**Kick-off memo: benchtop semi-automatic tape mounter for 200 mm wafers**

Small chip lines and laboratories tape wafers by hand before sawing, and lose some to bubbles and cracks. They need a bench machine that sticks a pre-cut disc of dicing tape on a wafer's back and on the steel ring frame round it. An operator loads and unloads.

- **Business:** 60 machines a year. Works cost up to €20,000 each, tooling up to €15,000 in all.
- **Wafers:** 200 mm, 0.2 to 0.8 mm thick, with a notch or a 57.5 mm flat. The circuit side may be touched only in its outer 5 mm. The back must lie level with the frame's upper face within 0.2 mm.
- **Frames:** bore 250, flats 276 apart, 1.2 thick, locating notches 63.5 and 60.4 mm from the middle.
- **Tape:** 270 mm discs every 280 mm on a 290 mm liner. Liner and disc are 0.12 thick, the liner alone 0.04. Rolls reach 200 mm and 10 kg, on 76.2 mm cores. The tape spoils in ultraviolet light.
- **Laying:** at least 40 N across the width. Some tapes need the wafer at 80 °C, reached within 20 minutes, with an independent temperature limit.
- **Output:** 60 wafers an hour, loading included.
- **Place:** a bench space 1,100 wide and 1,000 deep when closed; it may reach out in front for loading. Up to 140 kg.
- **Supplies:** 230 V single phase, air at 5.5 to 7 bar. Electrics to EN 60204-1.
- **Safety:** nothing driven toward the operator may push with over 150 N. Fingers must be kept off running tape. After a stop or power cut, nothing may stay pressed on the wafer. At most 200 V of static may remain on it.

We have a general machine shop with welding, sheet metal, painting and electrical assembly. Regular suppliers cast, forge, extrude, mould plastics and rubber, grind, plate and anodise.

## Design

**What one pass demands**

1. **Cases.** Sixty wafers an hour leave 60 s each, mostly for hands. I design for 50 N of laying force and a 100 N roll. A 57.5 mm flat lies √(100² − 28.75²) = 95.8 mm from the wafer's middle, so the seat must seal there too.

**One movement for loading and laying**

2. **The table moves; the roller stays.** A travelling roller over a fixed table would leave the web above the place where the operator loads. A drawer serves both needs. The frame table is 310 long and ends 340 behind the front, so 340 of travel brings it clear of the front face. At 100 mm/s each way takes about 3.5 s.

3. **The rails move and their carriages stand still.** With fixed rails, the carriages would run away from the roller's line. Here the front carriages stand at y = 60 and the roller at y = 47, so its force always lands on them. The 550 rails still reach 18 mm past the rear carriages when the drawer is out.

4. **A coarse screw limits the push.** A 0.45 N m stepper on a 20 mm lead stalls at 2π × 0.45 × 0.9 / 0.020 = 127 N. A 10 mm lead would give 254 N and break the 150 N limit. At speed there are 99 N for an estimated 60 N of work. The closed-loop driver switches off when the motor lags, and the drawer can then be pushed back.

**Holding a wafer by its edge**

5. **A rim, not a full-face chuck.** A flat vacuum plate would touch the circuits. A silicone ring 4.5 wide carries the edge instead. Its 1.7 mm groove holds with about 2π × 97 × 1.7 × 0.06 N/mm² ≈ 62 N at −60 kPa. Clean air at 0.5 kPa under the middle lifts with π × 95² × 0.0005 = 14 N. To seal at a wafer's flat, the ring must reach in to 91.5 mm from the middle, where it would touch a round wafer 8.5 mm in. So there are two wafer tables, each with its own ring and guides: a round one for notched wafers, and one with a single flat at the front. Seven screws free a table. The model shows the round one, and the other with FLATTED set to True.

6. **A screw for thickness.** A spacer set for each thickness would cost parts and time. The wafer table slides on a 40 mm column, and a spring holds it up against a centre bolt with 1 mm pitch. One flat of the hexagon is 0.17 mm and the range is ±1 mm. The 0.04 play over 50 mm of guide tilts the wafer's edge by 0.08 mm.

7. **Heat stays above the column.** A 250 W ring heater warms about 2.6 kg of aluminium by 60 K in 2.6 × 900 × 60 / 250 ≈ 560 s, without losses. A 10 mm PEEK disc insulates the column, and a 120 °C cut-out is independent of the controller.

8. **The frame lies against two pins in its rear notches.** As the drawer runs out, the tape pulls the frame to the rear, against them. Cups and weak magnets hold it down.

**Pressing down, and letting go**

9. **Spring down, air up.** An air-pressed roller could stay down when the current fails. Lowered, the spring gives about 50 N at 82 mm from the pivot, so 50 × 82 / 113 = 36 N at the roller; the arms add about 12 N, and a screw adjusts it. A 20 mm cylinder lifts with 125 N × 90 mm = 11 N m against about 9 N m. Its valve feeds it when current is off.

**Getting the disc off its liner**

10. **A sharp edge peels.** The liner turns about 130° round a 0.5 mm radius, and the disc runs straight on. A torque motor holds the web back with 0.2 N m / 0.020 m = 10 N. Another winds the liner with 1.2 / 0.044 = 27 N, or 1.2 / 0.068 = 18 N on a full roll; its pull round the edge is to be tested.

11. **Rolls are stacked and overhung.** A full roll's liner winds to about 136 mm on a core 88 mm outside, so its flange is 140. Placing it behind the supply roll would add 140 to a depth of 903 and pass the 1,000 limit; it goes below. Both spindles stand out from the left plate, and rolls slide off to the right. At the 15 mm journal a full roll gives 100 × 162 / 331 = 49 N/mm². Doubled for the shoulder's notch that is 98, against a fatigue limit of about 240 for 303 stainless.

**A frame light enough for a bench**

12. **Aluminium plates.** Base, both sides and rear hold about 10 dm³. Steel would add 50 kg to 108 kg and break the limit. At 60 a year milled 6061 plates, 10 and 12 thick, the sides located by dowels, need no casting patterns.

13. **Electrics wrap round the body.** The right housing is the control cabinet and swings open; the mains box stands at the left. A 5 mm amber acrylic cover is meant to keep out ultraviolet light. Its two-contact switch cuts the drives through a safety relay. Two brushes and an ionizer bar remove charge.

**Making**

- Frame plates, blocks and press arms: milled 6061, with related seats cut in one set-up.
- Shafts, spindles and the pedestal: turned 303. Rollers: drawn aluminium tube bored for bearings, except the tension roller with its solid 303 core.
- Covers: 1.5 mm steel, laser cut, folded and powder coated. Bends keep an inside radius of at least the sheet's thickness, and clinch nuts give thin sheet a thread.
- Frame table, wafer guides and peel plate: 304, laser cut; the table is ground flat and the peel plate's edge milled.
- Two seat rings and two roller covers: moulded silicone, the only moulds.
- Acrylic: laser cut, bent hot, cemented.
- Bought: rails, ball screw, motors, belts, bearings, cylinder, valves, ejectors, heater, sensors, controllers, ionizer, switches, door lock and fasteners.

**Assembly**

1. Feet, left plate, motors and screw drive on the base; then rear plate and spindles.
2. Drawer with rails, carriages, pedestal, heater and tables. Lay its cables while the right side is open.
3. Rollers, peel plate and left arm, then the right plate. Shim the ball nut's bracket with the drawer out.
4. Right arm, tightened with the roller resting on the table; spring, lever, belts.
5. Valves, wiring and left cover; control cabinet wired on the bench, then hung.
6. Power box, earth and stop tests, tape, cover.

**Check against the brief**

The model that follows has neither the guard at the drawer mouth, nor the lift's air reserve, nor the flat's guide called for below, and all three hold up its release.

| Target | Verdict |
|---|---|
| Cost, tooling | Not costed; to be done before release. Plate, bar and sheet without casting tools, repeated rollers and spindles, and a stepper serve it |
| Wafer and frame sizes | Met by dimensions for frames and notched wafers. A notch up to 1.25 deep reaches in to 98.75 mm from the middle and the groove out to 97 + 1.7 / 2 = 97.85, which leaves 0.9 mm to seal at any angle, or 0.6 with the wafer against two guides, each 0.2 away. Thin and flatted wafers to be tested |
| Touch within 5 mm | Met by dimensions for notched wafers: 100 − 95.3 = 4.7 mm, or 4.98 with the wafer against two guides, which leaves next to nothing for the ring's tolerance, so its width must be settled with the moulder. Along a flat 95.8 − 91.5 = 4.3 mm, but **missed** beside it if the wafer slides forward, until the second table has the front guide called for below. It costs a second mould and a change of table |
| Level within 0.2 | At the rim to be tested; 0.08 setting plus 0.08 tilt. **Missed** in the middle: 0.5 kPa bows a 0.725 wafer up by about 0.5 mm, and thinner ones more. The air's pressure must be worked out anew for each thickness |
| Tape rolls | Met: 200 and 140 flanges, 76.2 cores |
| 40 N laying force | To be tested; worked 48 N at the roller. Only the air's 14 N and the wafer's stiffness bear the middle, so the force there is still to be found |
| 80 °C in 20 min, separate limit | Warm-up to be tested; cut-out fitted. The 560 s are the table's: 5.5 mm of air keep the wafer cooler, so the table's temperature and the time for each wafer must be worked out |
| 60 an hour | To be tested; both drawer strokes take 7 s |
| 1,100 × 1,000 | Met: about 911 × 903 closed, without loose cords |
| 140 kg | Met by estimate: 108 kg |
| Supplies, EN 60204-1 | Supplies met: 230 V transformer, air regulated down to 4.9 bar; EN 60204-1 to be tested |
| 150 N | Met at stall: 127 N; the peak on impact is to be tested |
| Ultraviolet light | To be tested |
| Fingers off the tape | **Missed** in part: an open drawer mouth without a light curtain. It needs a guard that lets the drawer through but stops the tape before a hand reaches it. To be worked out are its distance, from a measured stopping time, and how it closes over the frame table's finger notches. The cover's right wall ends 5 mm above the control cabinet; level with the front hem, it would leave 27 mm |
| Release after stop or power cut | **Missed** in part: met while air is present, but if air fails during a pass, the roller stays down. The lift must get an air reserve of its own, which the ejectors cannot drain, enough to raise the roller once. To be worked out are its size and place, its check valve, and an inlet for the lift valve apart from the manifold's |
| 200 V static | To be tested |

Other trade-offs: a flat has 1.7 mm of sealing land outside the groove, but no guide stops the wafer on that side, so the operator must lay it square and against the opposite guide. Slid forward by over 0.3 mm, it is touched more than 5 mm in beside the flat: the second table needs a front guide that reaches the flat. No edge stands free for tweezers; a bare wafer is lifted off by its back with a suction pen. The spring acts on the right arm, and the pivot shaft's twist costs the left end about 0.1 mm. The control cabinet has no door switch. With 100 V inside, its magnet alone would let anyone open it, so a cam lock in its front, which turns behind a keeper on the right plate, opens only with a key. Both tape motors keep a holding torque while the cover is on.

design.py (build123d, millimetres) builds the pieces and their assembly, and ends with product, the parts list, where each made piece names the folder of its shop programs. Its other words: bodies: what moves as one, the first standing still; joins: how the copies of a body hold; joints: a tree, each at 0 in the pose drawn; holds_by: the pair that keeps a setting, or hand, or load; loose: taken away before the rest moves; stops: copies that meet at the end of a range; loops: pins that close a linkage; couples: gears, screws, belts and cables; followers: pushed along until they touch; springs: their two ends; order: each copy with the way it comes from, and how far; show: about six seconds of the product at work; along: threaded on before the wire is fixed; yearly: how many are made in a year; spec: the ratings, loads, sizes and flows of such a product; drives: what moves each axis; tools: tool points with their payload; unit: two parts of one bought reducer or screw; harnesses: wires and cables with their ends, holds and runs, cut to length. Part 1 of 12:

FILE: design.py
"""Benchtop semi-automatic tape mounter for 200 mm wafers, with amber cover, ionizer, table heater and power box."""
import math

from build123d import *


# x = 0 is the middle of the tape, y = 0 the front face, z = 0 the bench. A pair is (y, z) unless it says otherwise.
RIGHT, LEFT, BACK, FRONT, UP, DOWN = (1, 0, 0), (-1, 0, 0), (0, 1, 0), (0, -1, 0), (0, 0, 1), (0, 0, -1)
BOTH = (-1, 1)
ORIGIN = (0, 0, 0)
PITCH = {3: 0.5, 4: 0.7, 5: 0.8, 6: 1, 10: 1.5}  # ISO 261, coarse
CLEAR = {3: 3.4, 4: 4.5, 5: 5.5, 6: 6.6, 10: 10.5}  # ISO 273
COUNTERBORE = {3: 6.5, 4: 8, 5: 10, 6: 11}
BEARINGS = {6002: (15, 32, 9), 6800: (10, 19, 5), 6901: (12, 24, 6), 6902: (15, 28, 7)}  # bore, outside, width
SHEET, BEND, SEAM = 1.5, 1.5, 0.2  # covers: thickness, inside radius, gap at a corner
NEST = 0.4  # play on each side where one folded, painted cover slides over another
CLINCH = {3: (4.2, 6.3, 1.5), 4: (5.4, 7.9, 2)}  # self-clinching nuts: hole, body, height
PIN_PRESS, SEAT_PRESS, JOURNAL_PRESS, HUB_PRESS = 0.02, 0.01, 0.01, 0.06  # dowel holes P7, bearing seats M7, journals k5, mandrel hubs
JOURNAL_SLIP, END_FLOAT = 0.01, 0.5  # fixed shafts g6, on which the second bearing floats
STUD_FLANGE, STUD_L, LUG_T, LUG_WIRE = 0.8, 10, 1, (17, 0, 2)  # earth studs M4 and their ring terminals
EARTH_BAR, EARTH_BAR_HOLES, EARTH_WAY_Z, EARTH_WAYS = (8, 10), 70, 4.5, [7.5 * (k - 3.5) for k in range(8)]  # earth bars in door and drawer
CONTACT_GRIP = 0.08  # by so much a connector's sprung contacts are closer than what they grip
ELBOW_MOUTH = (18.5, 0, 12)  # push-in elbows M5
CLAMP_H, CLAMP_MID, CLAMP_HOLES, CLIP_MID, CLIP_HOLE = 17, 9.5, 40, 3, 9  # cable clamps and P-clips
SADDLE_L, SADDLE_H, SADDLE_HOLE, TIE_POST_H, TIE_POST_HOLE, TIE_BASE, TIE_BASE_H, STRAP_WAY = 15, 5, -5.5, 23, 10, 19, 4, (3, 1.4)  # mounts for cable ties 2.5 wide
TUBE_D, SUPPLY_TUBE_D, SENSOR_LEAD_D, PROBE_LEAD_D, HEATER_CABLE_D, SIGNAL_LOOM_D, POWER_LOOM_D = 4, 6, 3.5, 3.5, 6.5, 10.5, 12.5  # outside diameters
CORD_D, GLAND_L = 7, 22  # mains cord, link cord and control cable in their glands
JOINT_BLOCK, JOINT_PITCH, JOINT_Z = (18, 20, 16), 11, 8  # two-pole blocks for heater and thermocouple: sizes, between the poles, height of the entries
XH_PITCH, XH_DEEP = 2.5, 5  # JST XH sockets

# ---- Frame
HALF, INNER, PLATE = 284, 176, 10  # half the body, half the room between the side plates, their thickness
OUTER = INNER + PLATE
FOOT_H, FOOT_SEAT, FOOT_X = 20, 5.6, 232
BASE_T, BASE_RIGHT, BASE_TAIL = 12, 275, 4 - INNER  # thickness; x of its right edge, and of the edge of its tail under the left housing
DECK = FOOT_H + BASE_T
LEFT_L, TOP, KNEE, SLOPE_Y = 750, 482, 398, 150  # left housing: length, top, foot and head of its slope
RIGHT_L, SILL = 580, 283  # right housing: length; its top and the drawer's
END_Y, REAR_Y = LEFT_L - PLATE, RIGHT_L - PLATE
FRONT_POST, REAR_POST = (105, 193, 436), (405, 460)  # uprights of the right plate: from, (to,) top
PANEL_TOP = 140
FEET = [(s * FOOT_X, y) for row in ((28, 28), (LEFT_L - 35, RIGHT_L - 35)) for s, y in zip(BOTH, row)]  # x, y
CROSS_Y, CROSS_Z, CROSS_T = (24, 204), 123, 15  # carriage plate
DOWEL_D, DOWEL_L, DOWEL_Y = 5, 20, ((120, 665), (120, 470))  # under the left and the right plate
CROSS_DOWEL_Y, BED_DOWEL_Y = (CROSS_Y[0] + 8, CROSS_Y[1] - 8), (190, 520)  # like dowels set the carriage plate in the side plates and the screw bed on the base
DOWEL_SLOT = (DOWEL_D + 1, DOWEL_D + 0.04)  # each rear dowel is pressed into the piece above, and stands in such a slot of the base
HARNESS_D, HARNESS_RING, RIGHT_HOLE, LEFT_HOLES = 40, 12.5, (542, 240), [(385, 240), (215, 75)]  # both left glands lie before the belts
LOOM_WAYS, LOOM_SLOT = (-9, 8), 15  # the door's two looms are laid into the right plate through a slot, with their connectors on
WIRE_D, WIRE_HOLES, SENSOR_HOLE_D, SENSOR_HOLE = 8, [(8, 357), (8, 316)], 12, (335, 432)  # ionizer lead and tube; sensor leads
COVER_POSTS = [(40, 345), (340, 60), (715, 60), (620, 455)]
POST_L = HALF - SHEET - OUTER

# ---- Drawer and its drive
TRAVEL, DRAWER_HALF = 340, 174
OVERTRAVEL, LANDING = 8, 5  # the drawer can run so far in past flush; it is taught for each tape to wait where the disc's drooping tip lands 3 inside the frame's flat
RAIL_X, RAIL_L, RAIL_W, RAIL_H, RAIL_PITCH, RAIL_HOLES, RAIL_GRIP = 95, 550, 15, 28, 60, 9, 9.7  # size 15 profile rail
CARRIAGE_Y, CARRIAGE_W, CARRIAGE_HOLES, RAIL_SEAT = (60, 170), 34, 26, 1  # rails and carriages lie in milled seats of this depth
BED_Y, BED_Z, BED_T = 9, CROSS_Z + CROSS_T + RAIL_H - 2 * RAIL_SEAT, 10
BED_TOP = BED_Z + BED_T
BAR_Y, BAR_Z, BAR_EDGE, SKIRT_Y = (2, 25), 238, 3, 6
SKIN_Y, SKIN_L, SKIN_W = 186.5, 322, 15
LEAD, SCREW_Y, SCREW_L, SUPPORT_H = 20, 140, 423, 25  # ball screw 16 x 20 on BK12 and BF12; a hand pushes it back when the motor is off
STEPPER_TORQUE, SCREW_EFFICIENCY = (0.35, 0.45), 0.9  # N m at speed and at stall
THRUST, STALL_THRUST = [round(2000 * math.pi * torque * SCREW_EFFICIENCY / LEAD) for torque in STEPPER_TORQUE]  # the open drawer must stall under 150 N
FIXED_L, LOCK_THREAD, FREE_L = 31, 10, 8  # its bearings, and the thread M12 x 1 for the lock nut
SCREW_Z = DECK + PLATE + SUPPORT_H
SCREW_BED_W, SCREW_BED_END = 60, SCREW_Y + SCREW_L + FREE_L / 2 + 10  # its end, with the free support, lies in a pocket of the rear plate
BUFFER_D, BUFFER_L, BUFFER_Z = 12, 10, CROSS_Z + CROSS_T / 2
NUT_Y, NUT_D, NUT_CIRCLE, NUT_HALF, NUT_WALL = 497, 28, 38, 28, 30
NUT_BRACKET_L = REAR_Y - BUFFER_L - OVERTRAVEL - NUT_Y
NUT_SHIM, BRACKET_HOLE_D = 0.5, 6.5  # a shim of 0.2 to 0.8, chosen in steps of 0.05, and wide holes in the bed let the nut find the screw's axis
STEPPER_Y, STEPPER_HOLES, STEPPER_PILOT, STEPPER_PLATE = 58, 47.14, 38.1, 8  # NEMA 23
PROXIMITY_X, PROXIMITY_H, PROXIMITY_GAP, PROXIMITY_LEAD, FLAG_L = 45, 10, 2.5, (21, 0, 5), 28  # flat sensors under a steel flag
CHAIN_X, CHAIN_Y, CHAIN_R = 148, 466, 55  # its bend stays behind the carriage plate, and its upper run passes over it
CHAIN_LINK, CHAIN_LINKS, CHAIN_H, CHAIN_W, CHAIN_HOLES, CHAIN_ARM_T = 26, 8, 19, 41, 21, 3
CHAIN_END = BED_TOP - DECK - 2 * CHAIN_R - CHAIN_H - 0.5
CHAIN_LANES = {"heater": (-11.5, HEATER_CABLE_D), "frame vacuum": (-5.5, TUBE_D), "wafer vacuum": (-1, TUBE_D), "wafer air": (3.5, TUBE_D), "recess": (8, TUBE_D),
               "thermocouple": (12.5, PROBE_LEAD_D)}  # side by side in the chain and its clamps: place, diameter
CHAIN_CLAMP_Y, CHAIN_CLAMP_MID = -25, CHAIN_END + 0.5 + CHAIN_H / 2  # the moving clamp hangs under the chain arm, in line with the chain

# ---- Tables (x, y about their middle)
TABLE_Y, TABLE_TOP, TABLE_W, TABLE_L, OPENING = 185, 279, 316, 310, 248  # takes film frame 200: bore 250, flats 276, 1.2 thick
FRAME_TABLE_T, CARRIER_T, TABLE_POSTS = 7.5, 12, 235  # the frame table is 8 plate, ground on both sides
NOTCH_X, NOTCH_W, END_NOTCH, NOTCH_SINK = 135.5, 30, (292, 26), 9  # finger notches at the sides and ends; they go on into the carrier
CARRIER_Z = TABLE_TOP - FRAME_TABLE_T - CARRIER_T
GRIP_R, CUP_ANGLES, MAGNET_ANGLES = 137.5, (40, 140, 220, 320), (25, 155, 205, 335)
CUP_SINK, MAGNET_D, MAGNET_H = 2, 11, 5
CUP_PORTS = (-18, -6, 6, 18)  # on the vacuum distributor
FRAME_PINS = [(63.5, 127), (-60.4, 127)]  # at the notches of film frame 200
CHUCK_D, CHUCK_Z = 244, 266
CHUCK_FLOOR, CHUCK_RIM, CHUCK_LEDGE, CHUCK_LAND, CHUCK_POCKET, GUIDE_SEAT = 8, 10.5, 10.5, 12.5, 6.5, 8.9  # heights over its underside
LAND_R, LEDGE_BEVEL = 107.5, 1.8
FLATTED = False  # True draws the second wafer table and its ring, for wafers with a flat
SEAT_R, SEAT_FLAT, SEAT_W, SEAT_T = 99.8, 96, 4.5, 3  # wafer 200 x 0.725: its back lies level with the frame's top
SUCTION_W, SUCTION_DEEP = 1.7, 1  # the groove round the seat ring's top holds the wafer with 60 N
SUCTION_R, SUCTION_D, SUCTION_ANGLES = 97, 1.5, [q + a for q in range(0, 360, 90) for a in (27, 45, 63)]
RIM_R, HUB_R, HUB_D = 114.5, 30, 80
AXES, DIAGONALS = (0, 90, 180, 270), (45, 135, 225, 315)
GUIDE_T, GUIDE_FOLD, GUIDE_HOLES, GUIDE_FOOT, GUIDE_TONGUE = 0.5, 2, 21, (11, 31), 8.5
GUIDE_POINT, GUIDE_NOSE = 100.2, 1  # the points stand round the wafer's edge, 0.4 above its seat, without a pip
COLLAR_D, COLLAR_H, SPIGOT_D = 30, 7.5, 16
BOLT_L, BOLT_THREAD, BOLT_HEAD, BOLT_PITCH = 68, 20, 4, 1  # centre bolt M10 x 1: it sets the table's height for the wafer's thickness, 0.17 a flat
COLUMN_D, COLUMN_PLAY, COLUMN_FOOT, COLUMN_THREAD, TABLE_SET = 40, 0.04, 16, 16, 1  # the table slides so far up and down on its pedestal
TABLE_SPRING_D, TABLE_SPRING_WIRE, TABLE_SPRING_L = 20, 3, 26  # it holds the table up against the bolt's head
AIR_JET, AIR_VENT = 1.2, 1.4  # behind the valve, 1.7 m of tube 4 x 2.5 and the jet, the recess gets 1 kPa and 29 N at most
HEATER_PLATE_T, INSULATOR_T = 12, 10
HEATER_Z = CHUCK_Z - HEATER_PLATE_T
PEDESTAL_H = HEATER_Z - INSULATOR_T - BED_TOP - 2 * TABLE_SET
SLEEVE_H, SPRING_FLOOR = PEDESTAL_H + TABLE_SET - COLUMN_FOOT, PEDESTAL_H + 2 * TABLE_SET - TABLE_SPRING_L
TABLE_SEALS, SEAL_CORD, SEAL_DEEP, AIR_R, VACUUM_R, PROBE_R = (176, 208), 2, 1.5, 48, 98, 106
TABLE_PORTS = [(0, VACUUM_R, 0), (0, AIR_R, 0), (AIR_R, 0, 0)]  # wafer vacuum, air to the jet, and the tap that reads the recess

# ---- Tape path
WEB_W, WEB_T, FACE, CORE_D = 290, 0.12, 300, 76.2  # 3 inch core
UNWINDER, ROLL_D, ROLL_FLANGE = (694, 427), 116, 200
WINDER, LINER_D, LINER_FLANGE = (695, 212.5), 88, 140  # it takes the liner of a full roll
GUIDES, GUIDE_D, GUIDE_L = [(160, 388), (544, 414)], 30, 322
RETURNS = [(435, 322), (555, 345)]
TENSION, TENSION_D, TENSION_CORE = (430, 425), 40, 32
CAP_D, CAP_T, CAP_HOLES, CAP_SLOT = 30, 5, 42, 17  # with its bearing cap off, the tension roller swings out forward through a slot
KEY_HOLE = 13  # in the left plate, before the screws of the press roller and the tie rod
PINCH, PINCH_D, PINCH_X, PINCH_FLAT, PINCH_SPRING = (459, 440), 25, 166, 7, 15
PINCH_FLOAT, PINCH_GUIDE_D, PINCH_THREAD = 3, 5, 8  # the shaft floats so far over its blocks, on two shoulder screws
PRESS, PRESS_D, PRESS_CORE, TIE_ROD = (47, 309), 35, 28, (50, 360)
PIVOT, PIVOT_D, LEFT_ARM_BORE, ARM_SLIP, LEVER_L = (160, 322), 15, 16, 0.02, 90  # both arms and the lever slide on, and turn until their cross pins enter
PRESS_NIP, PRESS_SWING = 5.8, 6.3  # the arms' angle with the roller on the tape, and with no frame under it
ARM_X = (1 - INNER, OUTER + 1)  # left faces of the two arms
SPRING_X, SPRING_Y, SPRING_Z, SPRING_L, SPRING_BLOCK = ARM_X[1] + PLATE / 2, 78, 372, 32, 16
LIFT_X, LIFT_Z, LIFT_OUT, LIFT_HOLES, LIFT_SHELF, FORK_Z = -210, 233, 10, 22, 12, 296  # cylinder 20 x 10, ISO 21287
LIFT_Y = PIVOT[0] - LEVER_L
PEEL_ANGLE, PEEL_RUN, DISC_PITCH = 50, 125, 280
TOUCH_DOWN, NOSE, NOSE_DRAW = 26, 38, 7  # web fed when the disc's tip meets the frame, and when the roller lands 6 behind the tip; how far out the drawer then stands
PEEL_L, PEEL_T, PEEL_EDGE, PEEL_WEDGE, PEEL_W = 73, 4, 0.5, 20, 320
PEEL_HOLES, PEEL_MOUNTS = (PEEL_L - 22, PEEL_L - 8), (PEEL_L + 5, PEEL_L + 22)
HOUSING_IN, HOUSING_OUT, HOUSING_D = 18, 22, 40  # spindle housing before and behind the left plate's inner face
MANDREL_Z, MANDREL_D, MANDREL_BORE, HUB_L, SPINDLE_D = INNER - WEB_W / 2, 75, 65, 15, 20
FLANGE_T, FLANGE_R, HUB_PROUD = 3, 24, 3.5
LEAF_T, LEAF_W, LEAF_BEND, LEAF_FLOOR, LEAF_SPAN, LEAF_TOE, LEAF_ANGLES = 0.8, 12, 3.2, 35.2, 70, 8, (0, 90)  # bowed leaves grip the core
LEAF_BITE, LEAF_FREE = 0.5, 2.9  # drawn so far into the core, and bent so much higher: 45 N each, so the core slides with 45 N and holds 1.7 N m
STUB_D, STUB_FLAT, STUB = 10, 4.5, (26, 56)  # shaft ends for pulleys and brake, behind the inner face
FELT_T, BRAKE_T, BRAKE_SPRING = 3, 8, (-48, -33)  # the unwinder's drag brake
TENSION_MOTOR, WINDER_MOTOR, MOTOR_OFFSET, MOTOR_HOLES = (430, 85), (525, 85), 15, 58  # 70 mm torque motors
BELT_X, BELT_PITCH, BELT_W, PULLEY_TEETH, PULLEY_MID = -213, 5, 15, 20, 18  # HTD 5M
SENSOR_ROD, SENSOR_X, SENSOR_BAR, SENSOR_BAR_W = (303, 451), 4, (310, 417), 24
SENSOR_SLIDE, SENSOR_FLATS, SENSOR_KEY, T_BOLT_L = 90, 10, 2, 16  # a T-bolt runs in a groove behind the left plate; the rod is its nut
BRUSHES, BRUSH_BAR, BRUSH_SCREW_X = [(20, 303), (530, 453)], 8, (18, 30, 121, 133)
BRUSH_SET = 3  # the rear bar slides in slots, from touching the web to so far above it
BRUSH_ARM_H, BRUSH_FOOT, BRUSH_HOLES = 10, (18, 23), 12.5  # the front bar overhangs from a foot with two screws
SCALE_Y, SCALE_Z, TICKS, TICK_PITCH, TICK_Y = (150, 416), 462.5, 23, 10, (-3.5, 0.5)

# ---- Left housing
SLOPE = math.degrees(math.atan2(TOP - KNEE, SLOPE_Y))
GAUGE_X, GAUGE_MID, GAUGE_PITCH, GAUGE_CUT = -235, 78, 46, 27
KNOB = (-232, 253)  # x, y
VALVE_PORTS, VALVE_T, VALVE_COIL = 22, 18, 42  # clean air valve: its ports from the middle, thickness, end of its coil
# The terminal strip from the bottom, in the groups in which it is wired. Each pole has an entry at the rear and one at the front; under the front ones run a 24 V and a 0 V bar.
STRIP_GROUPS = {"tower": ["stop out", "stop back", "sounder switch", "sounder", "sounder b", "red", "amber", "green"],
                "drive": ["drawer out", "step", "direction", "pulse 0 V", "drive alarm", "screen"],
                "valves": ["wafer valve", "frame valve", "lift valve", "ionizer valve", "clean air valve"],
                "sensors": ["wafer held", "frame held", "wafer air", "tape edge", "tape end", "ionizer", "earth", "cover on"],
                "feed": ["24 V", "24 V b", "24 V c", "0 V", "0 V b", "0 V c"]}  # b and c are further poles of one net, bridged to it
LEFT_POLES = sum(STRIP_GROUPS.values(), [])
STRIP_PITCH, STRIP_W, STRIP_H, STRIP_TIERS = 3.81, 22, 25, {"pole": 20, "24 V": 13, "0 V": 7}
STRIP_L = len(LEFT_POLES) * STRIP_PITCH
STRIP_HOLES = round(STRIP_L) + 9
VALVE_X, VALVE_SOCKET, AIR_VALVE_SOCKET = (-25.5, -8.5, 8.5, 25.5), (-38, 28), (30, -11, 9)  # the manifold's four valves, and the sockets of the coils
DRIVER_POLES, DRIVER_PITCH = ["24 V", "0 V", "step", "direction", "pulse 0 V", "drive alarm", "screen"], 5
DRIVER_SOCKETS = {"windings": ((-50, -12, 25), 2), "encoder": ((-50, 6, 25), 3)}  # Micro-Fit: mouth, poles in a row
GAUGE_SOCKET, MOTOR_SOCKET = (0, 9, -24), (0, 25.5, -96)  # JST XH 3 behind a pressure switch, Mini-Fit 2 x 2 on a torque motor
TOWER_X, TOWER_Z, TOWER_OUT, TOWER_POLE, TOWER_LAMPS, POLE_D, LAMP_D = -226, 445, 20, 290, 91, 22, 25
FILTER_X, FILTER_IN, FILTER_OUT = -243, (-38, 32, 0), (30, 32, 22)  # the air comes in at the free left side
END_D, END_HOLES, END_GLAND = 12, [(TOWER_X, TOWER_Z - 50), (FILTER_X + FILTER_OUT[0], 345)], (-268, 170)  # tower lead, air tube and control cable: x, z
SUPPLY_PORT, PILOT_PORT, PILOT_MOUTH = (-39, 15, 20), (8.5, 30, 30), (0, 14, ELBOW_MOUTH[2])  # the manifold's inlet; second outlet of the lift valve; pilot inlet of the check valve
FINE_FILTER_D, FINE_FILTER_PORT = 18, (0, 38, 13)  # in the ionizer's line

# ---- Right housing, with stop box and heater box
DOOR_X, DOOR_Z, DOOR_BEND, DOOR_SWING = OUTER + 1, DECK + 2, 2.5, 90
HINGE_X, HINGE_Z, KNUCKLE, HINGE_T = OUTER + 0.5, (68, 240), 5, 3
HINGE_PIN, HINGE_PLATE_T = 2 * (KNUCKLE - HINGE_T), 8
LOCK_X, LOCK_Z, LOCK_REACH, LOCK_W = 212, 256, 17, 11  # cam lock in the front wall; reach and width of its cam
KEEPER_H, KEEPER_T, KEEPER_HOLES = 10, 5, (30, 38)
DOOR_STOP_Z, DOOR_STOP_W, DOOR_STOP_L, DOOR_STOP_H = 148, 32, 48, 26
RECESS_X, RECESS_W, RECESS_Z, RECESS_DEEP = 233.5, 53, (52, 230), 20
BREAKER_Z, ROCKER_Z, INLET_PINS = 101.5, 197, [(-2, -7), (2, 0), (-2, 7)]
INLET_DEEP, INLET_TAIL = 46, 66  # the filter can, and the sleeves over its terminals
BUTTON_X, BUTTON_Y, BUTTON_PITCH, LEGEND_T = 250, 47, 38.5, 1
CHASSIS_GAP, CHASSIS_T, GUARD_H, SUBPANEL_H, BOARD_H = 7, 3, 80, 65, 5
CHASSIS_X = HALF - SHEET - CHASSIS_GAP - CHASSIS_T
CHASSIS_POSTS = [(489, 48), (489, 150), (95, 48), (95, 240)]
GUARD_POSTS = [(489, 258), (316, 258), (57, 46), (57, 258)]
TRIM, TRIM_HOLES, BOARD_HOLES, BOARD_UP = (264.5, 202.5), (127, 57), (96, 34), 13
BOARD_SIZE, BOARD_T, BOARD_R, BOARD_HOLE_D = (105, 42), 1.6, 1, 3.2
TRIMMERS, TRIMMER_UP, TRIMMER_D, TRIMMER_H, ROTOR_D = (-40, -24, -8, 8, 29, 45), 7.5, 12.6, 6, 6.5
BOARD_PLUGS = {"J1": ((-37, -15.5), 2), "J2": ((12, -15.5), 9)}  # JST XH headers on its back, for the supply and the set values: middle, poles
DIAL_PANEL, DIAL_HOLES, DIAL, TOGGLES = (145, 193.5), (72, 40), (-22, -6), [(-3, -6), (17, -6)]
PLUG_PLATE, PLUG_PLATE_L, PLUG_OUT = (393, 102), 126, 28
PLUGS = [(41, 24), (-26, 55)]  # each connector: height over the middle, width
PLUG_L, PLUG_GAP, TAIL_PITCH, TAIL_L = 52, 6, 2.8, 22  # its hood behind the plate, its sleeved tails before it
PLC_SIZE, PLC_MID = (208, 88, 62), (222, 82)
BUTTONS = ("stop", "start", "vacuum", "feed")
FIELD_INPUTS = ["drive alarm", "drawer in", "drawer out", "wafer held", "frame held", "wafer air", "tape edge", "tape end", "cover on"]
FIELD_OUTPUTS = ["step", "direction", *STRIP_GROUPS["valves"], "ionizer", "red", "amber", "green", "sounder switch"]
PLC_PITCH, PLC_ROWS = 5.08, {  # two rows of spring terminals on the controller's top, from the rear, by their height; the commons are fed inside it
    40: ["24 V", "0 V", "earth", *FIELD_INPUTS, *[""] * 10, "range", *(f"{name} button" for name in BUTTONS), "24 V b", "24 V c"],
    52: ["", "screen", "pulse 0 V", *FIELD_OUTPUTS, *[""] * 6, "winder relay", "tension relay", *(f"{name} lamp" for name in BUTTONS), "0 V b", "0 V c"]}
POLES, POLE_PITCH, BLOCK_W, BLOCK_H, BLOCK_COVER_T = 10, 7.6, 35, 35, 1.5  # terminal blocks
BLOCK_L, BLOCK_COVER_HOLES = POLES * POLE_PITCH + 2, (POLES - 1) * POLE_PITCH
DOOR_POLES = ["24 V", "0 V", "stop out", "stop back", "earth", "heater", "live", "neutral", "tension", "winder"]  # from the bottom
BOX_POLES = ["", "", "stop out", "stop back", "sounder switch", "sounder", "", "earth", "link L", "link N"]  # in the power box, from the front
SUPPLY_TERMINALS, SUPPLY_PITCH, SUPPLY_EDGE = ("live", "neutral", "earth", "0 V", "24 V"), 9.5, -48.5  # the 24 V supply's row
BREAKER_SIZE, COUPLER_OUT, COUPLER_PORT = (48, 96, 78), 14, (0, 8.5, -SHEET - 9)
STOP_BOX, STOP_Z, STOP_A, STOP_BASE, STOP_LID, STOP_SHELF, STOP_SHELF_W = (321, 60), 193, 66, 43, 26, 9, 76  # middle: x, y
HEAT_X, HEAT_Y, HEAT_Z, HEAT_SEAM = (HALF + SHEET, 382), (250, 434), 184.5, 228
HEAT_KNEE, HEAT_TOP = (317, 286), (382, 323)
HEAT_MID, CONTROLLER_CUT, RELAY_HOLES = sum(HEAT_X) / 2, 45, 47.6
RELAY_TERMINALS = (14, 22)  # solid state relay: its input pair is at the front, its load pair at the rear: x, y
SIDE_D, SIDE_WIRES = 16, [(STOP_BOX[1] - 21, STOP_Z + 20), (350, 210)]  # holes for the leads of both boxes: one before the chassis, one through it
HEAT_LINE = [(HEAT_Y[1], HEAT_Z + BEND), (HEAT_Y[1], HEAT_TOP[1]), HEAT_TOP, HEAT_KNEE, (HEAT_Y[0], HEAT_KNEE[1]), (HEAT_Y[0], HEAT_Z + BEND)]

# ---- Power box
POWER_X, POWER_TOP, LID_DEEP = (-524, -287), 290, 20
POWER_Y = (-14, 290)
POWER_MID, LID_W, LID_SCREW_Y = sum(POWER_X) / 2, POWER_X[1] - POWER_X[0], (POWER_Y[0] + 11, POWER_Y[1] - 11)
ISOLATOR, POWER_LAMP, RESET, BUZZER_SWITCH = (-441, 181), (-321, 214), (-321, 144), (-368, 182)  # x, z
ISOLATOR_COLLAR = (16, 3)  # keeps the handle in its plate: diameter, height
GLANDS = [(-450, 80), (-360, 80), (-320, 80)]  # mains cord, link cord and control cable: x, z
SHELL_HALF, SHELL_H, SHELL_L = LID_W / 2 - SHEET - NEST, POWER_TOP - DECK - SHEET, POWER_Y[1] - POWER_Y[0] - 8
SHELL_FOOT, SHELL_LIP = 22, 20
CONTACTOR_X, CONTACTOR_ROW, CONTACTOR_H = [9 * (k - 1.5) for k in range(4)], 23.5, 51  # its screws: live, neutral, spare, holding contact
COIL_X, COIL_Y, COIL_Z = (-14, 14), 29, 20  # its coil's terminals
DIN_L, DIN_W, DIN_H = 110, 35, 7.5  # top-hat rail, EN 60715
DIN_UNITS = {"End stop": (8, 44, 20, 28), "Earth terminal": (6, 48, 30, 42), "Fuse terminal": (8, 58, 30, 56),
             "Control supply": (18, 85, 40, 54), "Secondary breaker": (36, 85, 44, 68), "Safety relay": (22.5, 100, 60, 80)}  # along the rail, across it, shoulder, height
DIN_ROW = ["End stop", *["Earth terminal"] * 3, "Fuse terminal", "Control supply", "Secondary breaker", "End stop"]
SAFETY_ROW = ["End stop", "Safety relay", "End stop"]  # on a second rail in the left housing
PLUG_Y, PLUG_D = 640, 37  # the mains plug lies behind the box
SHELF_FEET = [(-485, 30), (-485, 256), (-335, 30), (-312, 215)]  # x, y
TIE_Y, TIE_T, TIE_HOLES, SHELF_TAIL = 342, 6, 32, 45  # two screws from above, behind the box, free it: it then slides aside on its own feet

# ---- Ionizer and amber cover
BRIDGE_HALF, BRIDGE_Y, BRIDGE_TOP, BRIDGE_T = 204, (-63, -15), 352, 3
BRIDGE_PAD, BRIDGE_HOLES = (76, 14), (7, 38, 69)  # the arm's pad behind the bridge, and its screws
ION_Y, ION_HALF, ION_END, ION_H, NOZZLES, NOZZLE_PITCH = -44, 180, 18, 22, 7, 42
ION_PORT, ION_LINK = (ION_HALF + ION_END, 5, -14), (ION_HALF + ION_END, -7, -12)  # air inlet; capped socket for a second bar
ACRYLIC, COVER_X, COVER_Y, COVER_TOP = 5, (-195, 210), (14, 838), 572
COVER_HEM, COVER_NOTCH, COVER_KNEE, COVER_BROW = 310, 413, 430, 280
COVER_TAIL = 135
WINDER_GUARD_X, WINDER_GUARD_Z, GUARD_GAP = 149, (120, 143, 160), 3  # the pan under the winder: right side; floor, rim, top of its fixing walls; gap to the cover
CHEEK_Y, CHEEK_TOP = WINDER[0] - LINER_FLANGE / 2 - 2, 267  # its right wall rises before a full core, which slides off behind it
COVER_MID = sum(COVER_X) / 2
COVER_LINE = [(COVER_Y[1], COVER_TAIL), (COVER_Y[1], COVER_TOP, 6), (COVER_BROW, COVER_TOP, 20), (COVER_Y[0], COVER_KNEE, 20), (COVER_Y[0], COVER_HEM)]
COVER_SLOPE = math.degrees(math.atan2(COVER_TOP - COVER_KNEE, COVER_BROW - COVER_Y[0]))
LUG_Y, LUG_Z, LUG_HOLE, COVER_LUG_T, PIN_OUT = (287, 537), TOP + 4, 42, 12, 28
COVER_RAIL_Y, COVER_RAIL_Z, COVER_RAIL_T = (288, 580, 638), (512, 534), 5  # front end, start of its leg, rear end
SIGN_W, SIGN_H, SIGN_DEEP, SIGN_HOLES, DRUM_W, DRUM_AXIS = 136, 57, 44, 100, 30, (-4, 29)
REST_Y, REST_TOP = 140, 299
SADDLE_Y = (80, 230, 300, 370)  # tie mounts for the cover switch's lead, on the right plate's top edge
LEAD_GROOVE_Z, LEAD_GROOVE = SILL + 3.5, (4.5, 4)  # the lead passes outside the front upright, shut in by the cover's rest: width, depth
HANDLE_W, HANDLE_H, HANDLE_D, HANDLE_R, HANDLE_THREAD = 96, 36, 8, 14, 9


def aim(at, way, x=None):
    """The place at a point whose z points along way, and whose x points along x."""
    return Plane(origin=at, x_dir=x or (BACK if way in (RIGHT, LEFT) else RIGHT), z_dir=way).location


def polar(r, angles, z=0):
    return [(r * math.cos(math.radians(a)), r * math.sin(math.radians(a)), z) for a in angles]


def corners(dx, dy, z=0):
    return [(i * dx / 2, j * dy / 2, z) for i in BOTH for j in BOTH]


def pair(dx, dy=0, z=0):
    return [(s * dx / 2, s * dy / 2, z) for s in BOTH]


def in_row(poles, pitch):
    """How far each named pole lies from the middle of its row."""
    return {name: pitch * (k - (len(poles) - 1) / 2) for k, name in enumerate(poles)}


def at_x(x, pairs):
    return [(x, *p) for p in pairs]


def across(x, axis):
    """On a roller's axis, z toward the right."""
    return aim((x, *axis), RIGHT)


def on_table(z):
    return Pos(0, TABLE_Y, z)


def on_chassis(y, z, high=0):
    """On the control chassis, as seen from the open side of the right housing."""
    return aim((CHASSIS_X - high, y, z), LEFT, FRONT)


def on_left_plate(y, z):
    return aim((-OUTER, y, z), LEFT, FRONT)


def along_rail(rail, row):
    """The places of a row of units, centred on a top-hat rail."""
    widths = [DIN_UNITS[name][0] for name in row]
    return [rail * Pos(sum(widths[:k]) + (wide - sum(widths)) / 2, 0, DIN_H) for k, wide in enumerate(widths)]


def belt_line(x, axis, motor, wheel, way=RIGHT):
    """On one axis of a belt drive, x from the motor toward the driven wheel."""
    return aim((x, *axis), way, (0, wheel[0] - motor[0], wheel[1] - motor[1]))


# ---- Where the pieces stand
FLIP = Rot(180, 0, 0)
BASE_AT, LEFT_AT, RIGHT_AT = Pos(0, 0, FOOT_H), Pos(-OUTER, 0, 0), Pos(INNER, 0, 0)
REAR_AT, END_AT, CROSS_AT, DECK_AT = Pos(0, REAR_Y, 0), Pos(0, END_Y, 0), Pos(0, 0, CROSS_Z), Pos(0, 0, DECK)
FOOT_AT = [Pos(x, y, FOOT_H) for x, y in FEET + SHELF_FEET]
DOWEL_AT = [Pos(s * (INNER + PLATE / 2), y, DECK) for s, row in zip(BOTH, DOWEL_Y) for y in row]
CROSS_DOWEL_AT = [aim((s * INNER, y, BUFFER_Z), (-s, 0, 0)) for s in BOTH for y in CROSS_DOWEL_Y]
BED_DOWEL_AT = [Pos(0, y, DECK) for y in BED_DOWEL_Y]
LOOM_GLAND_AT, HARNESS_AT = across(OUTER, RIGHT_HOLE), [on_left_plate(*p) for p in LEFT_HOLES]
END_HOLE_AT = [aim((x, LEFT_L, z), BACK) for x, z in END_HOLES]
BED_AT, BAR_AT, SKIRT_AT = Pos(0, 0, BED_Z), Pos(0, 0, BAR_Z), Pos(0, 0, BED_TOP)
RAIL_AT = [aim((s * RAIL_X, BED_Y + RAIL_L / 2, BED_Z + RAIL_SEAT), DOWN, BACK) for s in BOTH]
CARRIAGE_AT = [aim((s * RAIL_X, y, BED_Z + RAIL_SEAT), DOWN, nipple) for s in BOTH for y, nipple in zip(CARRIAGE_Y, (FRONT, BACK))]
RAIL_STOP_AT = [aim((s * RAIL_X, BED_Y, BED_Z + BED_T / 2), FRONT) for s in BOTH]
SKIN_AT = [Pos(s * DRAWER_HALF, SKIN_Y, BED_TOP) * Rot(0, 0, 90 - s * 90) for s in BOTH]
SCREW_AT, FREE_AT, NUT_AT, STEPPER_AT = [aim((0, y, SCREW_Z), BACK, LEFT) for y in (SCREW_Y, SCREW_Y + SCREW_L + FREE_L / 2, NUT_Y, STEPPER_Y)]
NUT_BRACKET_AT, COUPLING_AT = Pos(0, NUT_Y, SCREW_Z), STEPPER_AT * Pos(0, 0, STEPPER_PLATE + 0.5)
NIPPLE_AT = aim((0, NUT_Y - 5, SCREW_Z + 20), UP, FRONT)
NUT_SHIM_AT = Pos(0, NUT_Y, BED_Z - NUT_SHIM)
DOOR_STOP_AT = Pos(HINGE_X + KNUCKLE - BUFFER_L, RIGHT_L, DOOR_STOP_Z)
BUFFER_AT = [aim((0, NUT_Y - TRAVEL - BUFFER_L, BUFFER_Z), BACK), aim((0, REAR_Y, BED_Z - 14), FRONT), DOOR_STOP_AT * aim((0, DOOR_STOP_L - 8, 0), RIGHT)]
CHAIN_AT, CHAIN_END_AT = aim((CHAIN_X, CHAIN_Y, DECK), UP, BACK), Pos(CHAIN_X, CHAIN_Y - CHAIN_LINK / 2, BED_TOP)
FLAG_AT = NUT_BRACKET_AT * Pos(NUT_HALF, NUT_WALL / 2, 26)
PROXIMITY_AT = [aim((PROXIMITY_X, FLAG_AT.position.Y + y, DECK), UP, tail) for y, tail in ((10, BACK), (-TRAVEL - 6, FRONT))]
CLAMP_AT = [Pos(CHAIN_X, CHAIN_Y - CHAIN_LINKS * CHAIN_LINK - 12, DECK), aim((68, 374, BED_TOP), UP, FRONT)]
CHAIN_CLAMP_AT = CHAIN_END_AT * Pos(0, CHAIN_CLAMP_Y, 0) * FLIP
CLIP_AT = [aim((INNER, y, 274), LEFT, UP) for y in (425, 515)]
HEATER_BLOCK_AT, PROBE_BLOCK_AT = aim((-46, 352, BED_TOP), UP, FRONT), [aim((45, 326, BED_TOP), UP, FRONT), on_chassis(465, 249)]
CARRIER_AT, FRAME_TABLE_AT, CHUCK_AT, HEATER_AT = on_table(CARRIER_Z), on_table(CARRIER_Z + CARRIER_T), on_table(CHUCK_Z), on_table(HEATER_Z)
INSULATOR_AT, PEDESTAL_AT, SEAL_AT = on_table(HEATER_Z - INSULATOR_T), on_table(BED_TOP), on_table(CHUCK_Z - SEAL_DEEP / 2)
SLEEVE_AT, TABLE_PIN_AT, TABLE_SPRING_AT = [PEDESTAL_AT * Pos(0, y, z) for y, z in ((0, COLUMN_FOOT + TABLE_SET), (HUB_R, COLUMN_FOOT), (0, SPRING_FLOOR))]
DISTRIBUTOR_AT = Pos(0, 338, BED_TOP)
WAFER_GUIDE_AT = [CHUCK_AT * Rot(0, 0, a) * Pos(RIM_R, 0, GUIDE_SEAT) for a in AXES]
CUTOUT_AT, PROBE_AT = [HEATER_AT * Rot(0, 0, a) * aim((0, PROBE_R, 0), DOWN, tail) for a, tail in ((45, RIGHT), (-45, LEFT))]

TABLE_ELBOW_AT = [*(CARRIER_AT * aim(p, DOWN, BACK if p[1] < 0 else FRONT) for p in polar(GRIP_R, CUP_ANGLES)),
                  *(HEATER_AT * aim(p, DOWN, BACK) for p in TABLE_PORTS)]
UNWINDER_AT, WINDER_AT = across(-INNER, UNWINDER), belt_line(-INNER, WINDER, WINDER_MOTOR, WINDER)
SPINDLE_AT = [UNWINDER_AT, WINDER_AT]
LEAF_AT = [place * Pos(0, 0, MANDREL_Z) * Rot(0, 0, a) for place in SPINDLE_AT for a in LEAF_ANGLES]
TENSION_AT = belt_line(-INNER, TENSION, TENSION_MOTOR, TENSION)
BEARING_CAP_AT = across(INNER, TENSION)
BELT_DRIVES = [(TENSION_MOTOR, TENSION), (WINDER_MOTOR, WINDER)]
MOTOR_AT = [aim((-INNER, *motor), LEFT, FRONT) for motor, _ in BELT_DRIVES]
MOTOR_SHAFT_AT, BELT_AT = [[belt_line(x, motor, motor, wheel, way) for motor, wheel in BELT_DRIVES] for x, way in ((-INNER, LEFT), (BELT_X, RIGHT))]
PULLEY_AT = [place for motor, wheel in BELT_DRIVES for place in (belt_line(BELT_X + PULLEY_MID, motor, motor, wheel, LEFT), belt_line(BELT_X - PULLEY_MID, wheel, motor, wheel))]
BRAKE_COLLAR_AT = UNWINDER_AT * Pos(0, 0, -STUB[1])
WEB_COLLAR_AT = [aim((s * (WEB_W / 2 + 5), *axis), RIGHT, UP) for axis in GUIDES for s in BOTH]
PINCH_BLOCK_AT = [Pos(s * INNER, PINCH[0], PINCH[1] - PINCH_FLAT / 2 - PINCH_FLOAT) * Rot(0, 0, 90 + s * 90) for s in BOTH]
PINCH_GUIDE_AT = [place * Pos(INNER - PINCH_X, 0, 0) for place in PINCH_BLOCK_AT]
PEEL_AT = Pos(0, *GUIDES[0]) * Rot(PEEL_ANGLE, 0, 0) * Pos(0, -PEEL_RUN, GUIDE_D / 2)  # at the peel edge, y up the web
SPRING_AT, SPRING_BLOCK_AT, LIFT_AT = Pos(SPRING_X, SPRING_Y, SPRING_Z), Pos(OUTER, SPRING_Y, FRONT_POST[2]), Pos(LIFT_X, LIFT_Y, LIFT_Z)
LIFT_PORTS = [(0, 17.75, z) for z in (6, 41)]
LIFT_ELBOW_AT, SILENCER_AT = [LIFT_AT * aim(p, BACK, LEFT) for p in LIFT_PORTS]
SENSOR_BLOCK_AT, SENSOR_BAR_AT = Pos(SENSOR_X, *SENSOR_ROD), Pos(0, *SENSOR_BAR)
TAPE_SENSOR_AT = SENSOR_BLOCK_AT * aim((0, -25.5, -9), RIGHT)
AMPLIFIER_AT, MICROSWITCH_AT = SENSOR_BAR_AT * Pos(110, 0, PLATE / 2), SENSOR_BAR_AT * aim((-62, -SENSOR_BAR_W / 2, -0.9), FRONT)
BRUSH_AT = [Pos(0, *p) for p in BRUSHES]
SCALE_AT = aim((-INNER, sum(SCALE_Y) / 2, SCALE_Z), RIGHT)
LEFT_COVER_AT, DOOR_AT = Pos(-HALF, 0, 0), Pos(HALF, 0, 0)
GAUGE_PLATE_AT = Pos(GAUGE_X, 0, KNEE) * Rot(SLOPE, 0, 0) * Pos(0, GAUGE_MID, 0)
GAUGE_AT = [GAUGE_PLATE_AT * Pos(0, k * GAUGE_PITCH, LEGEND_T) for k in (-1, 0, 1)]
REGULATOR_AT = Pos(*KNOB, TOP)
MANIFOLD_AT, DRIVER_AT, EJECTOR_AT = on_left_plate(250, 180), on_left_plate(115, 78), [on_left_plate(311, z) * Rot(0, 0, 180) for z in (264, 314)]
AIR_VALVE_AT, FINE_FILTER_AT = on_left_plate(205, 255), on_left_plate(232, 350)
FILTER_AT, TOWER_AT = Pos(FILTER_X, LEFT_L, 280), Pos(TOWER_X, LEFT_L, TOWER_Z)
HINGE_AT = [aim((HINGE_X, RIGHT_L, z), BACK) for z in HINGE_Z]
HINGE_PLATE_AT = aim((0, RIGHT_L - SHEET, 0), FRONT)
RECESS_AT = aim((RECESS_X, RECESS_DEEP + SHEET, 0), FRONT)
BREAKER_AT, ROCKER_AT = RECESS_AT * Pos(0, BREAKER_Z, 0), RECESS_AT * Pos(0, ROCKER_Z, SHEET) * Rot(0, 0, 90)
INLET_AT, COUPLER_AT = aim((235, RIGHT_L, 105), BACK), aim((225, RIGHT_L, 260), BACK)
COUPLER_ELBOW_AT = COUPLER_AT * aim(COUPLER_PORT, BACK, DOWN)
CATCH_AT = aim((DOOR_X - MAGNET_H, 45, SILL - 9), RIGHT)
LOCK_AT, KEEPER_AT = aim((LOCK_X, 0, LOCK_Z), FRONT), Pos(OUTER, 0, LOCK_Z - 14.5)
HEAT_AT = Pos(HEAT_X[0], 0, 0)
CONTROLLER_AT = Pos(HEAT_MID, (HEAT_KNEE[0] + HEAT_TOP[0]) / 2, (HEAT_KNEE[1] + HEAT_TOP[1]) / 2) * Rot(math.degrees(math.atan2(HEAT_TOP[1] - HEAT_KNEE[1], HEAT_TOP[0] - HEAT_KNEE[0])), 0, 0)
THUMBWHEEL_AT, RELAY_AT = Pos(311, 288, HEAT_KNEE[1]) * Rot(0, 0, 90), Pos(HEAT_MID + 5, 300, HEAT_Z + SHEET)
BUTTON_AT = [*(Pos(BUTTON_X, BUTTON_Y + k * BUTTON_PITCH, SILL + LEGEND_T) for k in range(4)), Pos(350, 288, HEAT_KNEE[1])]
CHASSIS_AT, GUARD_AT = on_chassis(0, 0, -CHASSIS_T), on_chassis(0, 0, GUARD_H)
TRIM_AT, DIAL_PANEL_AT = on_chassis(*TRIM, SUBPANEL_H), on_chassis(*DIAL_PANEL, SUBPANEL_H)
BOARD_AT = TRIM_AT * Pos(0, BOARD_UP, SHEET + BOARD_H)
SUBPANEL_POST_AT = [on_chassis(*middle) * Pos(p) for middle, holes in ((TRIM, TRIM_HOLES), (DIAL_PANEL, DIAL_HOLES)) for p in corners(*holes)]
BOARD_POST_AT = [BOARD_AT * Pos(p) for p in corners(*BOARD_HOLES, -BOARD_H)]
BOARD_NUT_AT = [place * Pos(0, 0, -SHEET) * FLIP for place in BOARD_POST_AT]
PLC_AT, SUPPLY_AT, PLUG_PLATE_AT = on_chassis(*PLC_MID), on_chassis(TRIM[0], 185) * Rot(0, 0, 180), on_chassis(*PLUG_PLATE)
CAPACITOR_AT, PLUG_RELAY_AT = [on_chassis(228, 250), on_chassis(187, 246.5) * Rot(0, 0, -90)], [on_chassis(y, 200) for y in (60, 86)]
TORQUE_AT = [on_chassis(DIAL_PANEL[0], z) * Rot(0, 0, 90) for z in (150, 208)]  # the torque motors' controllers
PLUG_AT = [PLUG_PLATE_AT * aim((0, up, PLUG_OUT), LEFT) for up, _ in PLUGS]
DIAL_AT = DIAL_PANEL_AT * Pos(*DIAL, SHEET)
STOP_AT, STOP_BRACKET_AT = Pos(*STOP_BOX, STOP_Z), Pos(HALF, STOP_BOX[1], STOP_Z)
FRONT_LID_AT, REAR_LID_AT = aim((POWER_MID, POWER_Y[0], DECK), BACK, LEFT), aim((POWER_MID, POWER_Y[1], DECK), FRONT)
SHELL_AT, TIE_AT = Pos(POWER_MID, sum(POWER_Y) / 2, DECK), Pos(-HALF, TIE_Y, FOOT_H - TIE_T)
ISOLATOR_AT, POWER_LAMP_AT, RESET_AT, BUZZER_AT = [aim((x, POWER_Y[0], z), FRONT) for x, z in (ISOLATOR, POWER_LAMP, RESET, BUZZER_SWITCH)]
TOGGLE_AT = [*(DIAL_PANEL_AT * Pos(*p, SHEET) for p in TOGGLES), BUZZER_AT]
GLAND_AT = [*(aim((x, POWER_Y[1], z), BACK) for x, z in GLANDS), aim((END_GLAND[0], LEFT_L, END_GLAND[1]), BACK)]
DIN_RAIL_AT, SAFETY_RAIL_AT = Pos(-440, 52, DECK), on_left_plate(375, 348)
DIN_AT, SAFETY_AT = along_rail(DIN_RAIL_AT, DIN_ROW), along_rail(SAFETY_RAIL_AT, SAFETY_ROW)
TRANSFORMER_AT, CONTACTOR_AT = Pos(-425, 170, DECK), Pos(-350, 60, DECK)
TERMINALS_AT = [on_chassis(400, 214), Pos(-338, 225, DECK)]
STRIP_AT = on_left_plate(352, 146)
EARTH_AT = [aim((108, 495, DECK), UP, BACK), aim((-258, 690, DECK), UP, FRONT), *(aim((-450, y, DECK), UP, LEFT) for y in (255, 270))]
EARTH_BAR_AT = [on_chassis(470, 194), Pos(-70, 300, BED_TOP)]
STUDS = {"Right housing-1": aim((HALF - SHEET, 535, 190), LEFT, FRONT), "Heater tray-1": aim((335, 405, HEAT_Z + SHEET), UP, LEFT),
         "Heater case-1": aim((305, HEAT_Y[1] - SHEET, 270), FRONT, DOWN), "Left cover-1": aim((SHEET - HALF, 590, 100), RIGHT, DOWN),
         "Power shell-1": aim((POWER_MID - SHELL_HALF + SHEET, 110, 130), RIGHT, DOWN), "Front lid-1": aim((-495, POWER_Y[0] + SHEET, 130), BACK, DOWN),
         "Rear lid-1": aim((-495, POWER_Y[1] - SHEET, 130), FRONT, DOWN), "Drawer front-1": SKIRT_AT * aim((-85, SKIRT_Y + SHEET, 38), BACK, DOWN),
         **{f"Drawer side-{k}": place * aim((-SHEET, 0, 45), LEFT, DOWN) for k, place in enumerate(SKIN_AT, 1)}}  # every painted cover over wiring has an earth stud
BRUSH_LUG_AT = [aim((-INNER, 6, 290), RIGHT, UP), aim((-INNER, 485, 455), RIGHT, BACK)]
TABLE_LUG_AT = HEATER_AT * Rot(0, 0, 20) * aim((0, RIM_R, 0), DOWN, LEFT)
CARRIER_LUG_AT = CARRIER_AT * aim((-143, 50, 0), DOWN, BACK)
STUD_LUG_AT = {name: place * Pos(0, 0, STUD_FLANGE) for name, place in STUDS.items()}
ION_AT, BRIDGE_AT, ION_ARM_AT = Pos(0, ION_Y, BRIDGE_TOP - BRIDGE_T), Pos(0, 0, BRIDGE_TOP), Pos(-INNER, 0, BRIDGE_TOP - 14)
ION_ELBOW_AT = ION_AT * aim(ION_PORT, RIGHT)
HOOD_AT = Pos(COVER_X[0], 0, 0)
COVER_BRACKET_AT = [*(Pos(-INNER, y, LUG_Z) for y in LUG_Y), Pos(COVER_X[1] - ACRYLIC - LUG_HOLE, RIGHT_L, SILL + 3) * Rot(0, 0, 90)]
LUG_AT = [*(Pos(COVER_X[0] + ACRYLIC, y, LUG_Z) for y in LUG_Y), Pos(COVER_X[1] - ACRYLIC, RIGHT_L + PIN_OUT, SILL + 3) * Rot(0, 0, 180)]
REST_AT, COVER_SWITCH_AT = Pos(OUTER, REST_Y, REST_TOP), Pos(INNER + PLATE / 2, COVER_Y[0] + ACRYLIC / 2, SILL)
HANDLE_AT = [Pos(COVER_MID, COVER_Y[0], COVER_KNEE) * Rot(COVER_SLOPE, 0, 0) * Pos(0, 138, 0), Pos(COVER_MID, 450, COVER_TOP)]
COVER_RAIL_AT, SIGN_AT = HOOD_AT * Pos(ACRYLIC, 0, 0), Pos(135, 811, COVER_TOP)
DRUM_AT = SIGN_AT * across(0, DRUM_AXIS)
BEARING_AT = {
    6901: [across(x, axis) for axis, half in [*((a, GUIDE_L / 2) for a in GUIDES + RETURNS), (PRESS, FACE / 2), (TENSION, INNER + 6)] for x in (-half, half - 6)],
    6800: [across(x, PINCH) for x in (-FACE / 2, FACE / 2 - 5)],
    6902: [across(x, PIVOT) for x in (-OUTER, OUTER - 7)],
    6002: [place * Pos(0, 0, z) for place in SPINDLE_AT for z in (-HOUSING_OUT, HOUSING_IN - 9)],
}


class Screws:
    """Like screws of one joint. seats: where the heads bear, on each place in on; way: where the shanks point; grip: what they clamp; sunk: depth of the counterbore."""

    every = []

    def __init__(self, kind, seats, way, grip, on=(Pos(),), sunk=0, body="frame"):
        self.head, size = kind.split(" M")
        self.m, self.length = map(int, size.split("x"))
        self.piece, self.grip, self.sunk, self.body = f"{self.head} screw M{size}", grip, sunk, body
        self.places = [place * aim(seat, way) * FLIP for place in on for seat in seats]
        before = sum(len(s.places) for s in Screws.every if s.piece == self.piece)
        self.names = [f"{self.piece}-{before + k + 1}" for k in range(len(self.places))]
        Screws.every.append(self)


def behind(*sets):
    """The places of the clinch nuts that take those screws."""
    return [place * Pos(0, 0, -s.grip) * FLIP for s in sets for place in s.places]


# ---- Screws of the frame
FOOT_SCREWS = Screws("Cap M6x16", [(0, 0, -FOOT_SEAT)], UP, FOOT_SEAT, FOOT_AT[:4])
LEFT_SCREWS = Screws("Cap M5x16", [(-INNER - PLATE / 2, y, DECK - 6) for y in (70, 200, 360, 530, 690)], UP, 6, sunk=6)
RIGHT_SCREWS = Screws("Cap M5x16", [(INNER + PLATE / 2, y, DECK - 6) for y in (70, 220, 370, 520)], UP, 6, sunk=6)
END_SCREWS = Screws("Cap M5x20", [(-INNER - PLATE / 2, LEFT_L, z) for z in (60, 170, 280, 400)], FRONT, PLATE)
REAR_LEFT_SCREWS = Screws("Cap M5x20", [(-OUTER, REAR_Y + PLATE / 2, z) for z in (70, 160, 250)], RIGHT, PLATE)
REAR_RIGHT_SCREWS = Screws("Cap M5x20", [(INNER + PLATE / 2, RIGHT_L, z) for z in (110, 172, 203)], FRONT, PLATE)
CROSS_LEFT_SCREWS = Screws("Cap M5x20", [(-OUTER, y, BUFFER_Z) for y in (44, 114, 184)], RIGHT, PLATE)
CROSS_RIGHT_SCREWS = Screws("Cap M5x16", [(INNER + 4.5, y, BUFFER_Z) for y in (44, 114, 184)], LEFT, 4.5, sunk=5.5)
PANEL_SCREWS = Screws("Cap M4x10", [(x, 14, DECK + SHEET) for x in (-150, -50, 50, 150)], DOWN, SHEET)
POST_SCREWS = Screws("Countersunk M4x20", at_x(-INNER, COVER_POSTS), LEFT, PLATE)
LEFT_COVER_SCREWS = Screws("Button M4x8", at_x(-HALF, COVER_POSTS), RIGHT, SHEET)
WINDER_REAR_SCREWS = Screws("Button M4x8", [(x, RIGHT_L + SHEET, z) for x, z in ((-120, 151), (110, 151), (136, CHEEK_TOP - 12))], FRONT, SHEET)
WINDER_LEFT_SCREWS = Screws("Button M4x8", [(SHEET - INNER, y, 151) for y in (635, 728)], LEFT, SHEET)
CLAMP_SCREWS = [Screws("Cap M4x25", pair(CLAMP_HOLES, 0, CLAMP_H), DOWN, CLAMP_H, [place], body=body) for place, body in zip(CLAMP_AT, ("frame", "drawer"))]
CHAIN_CLAMP_SCREWS = Screws("Cap M4x25", pair(CLAMP_HOLES, 0, 21), DOWN, 21, [CHAIN_CLAMP_AT], sunk=9, body="drawer")
CLIP_SCREWS = Screws("Pan M4x8", [(CLIP_HOLE, 0, 2.4)], DOWN, 2.4, CLIP_AT)

# ---- Screws of the drawer's drive
SCREW_BED_SCREWS = Screws("Cap M5x12", [(s * 20, y, DECK + 4) for y in (170, 315, 460) for s in BOTH], DOWN, 4, sunk=6)
FIXED_SCREWS = Screws("Cap M6x40", [(s * 23, 6, z) for s in BOTH for z in (-21, -8)], FRONT, 31, [SCREW_AT], sunk=4)
FREE_SCREWS = Screws("Cap M6x40", [(s * 23, 6, 0) for s in BOTH], FRONT, 31, [FREE_AT], sunk=4)
STEPPER_PLATE_SCREWS = Screws("Cap M4x12", [(s * 12, STEPPER_Y + 4.5, DECK + PLATE / 2) for s in BOTH], BACK, 3.5, sunk=4.5)
STEPPER_SCREWS = Screws("Cap M4x12", corners(STEPPER_HOLES, STEPPER_HOLES, -5), UP, 5, [STEPPER_AT])
COUPLING_CLAMPS = [(8.7, 4), (8.7, 28)]
COUPLING_SCREWS = Screws("Cap M3x8", at_x(3, COUPLING_CLAMPS), LEFT, 3.5, [COUPLING_AT], sunk=10, body="ball screw")
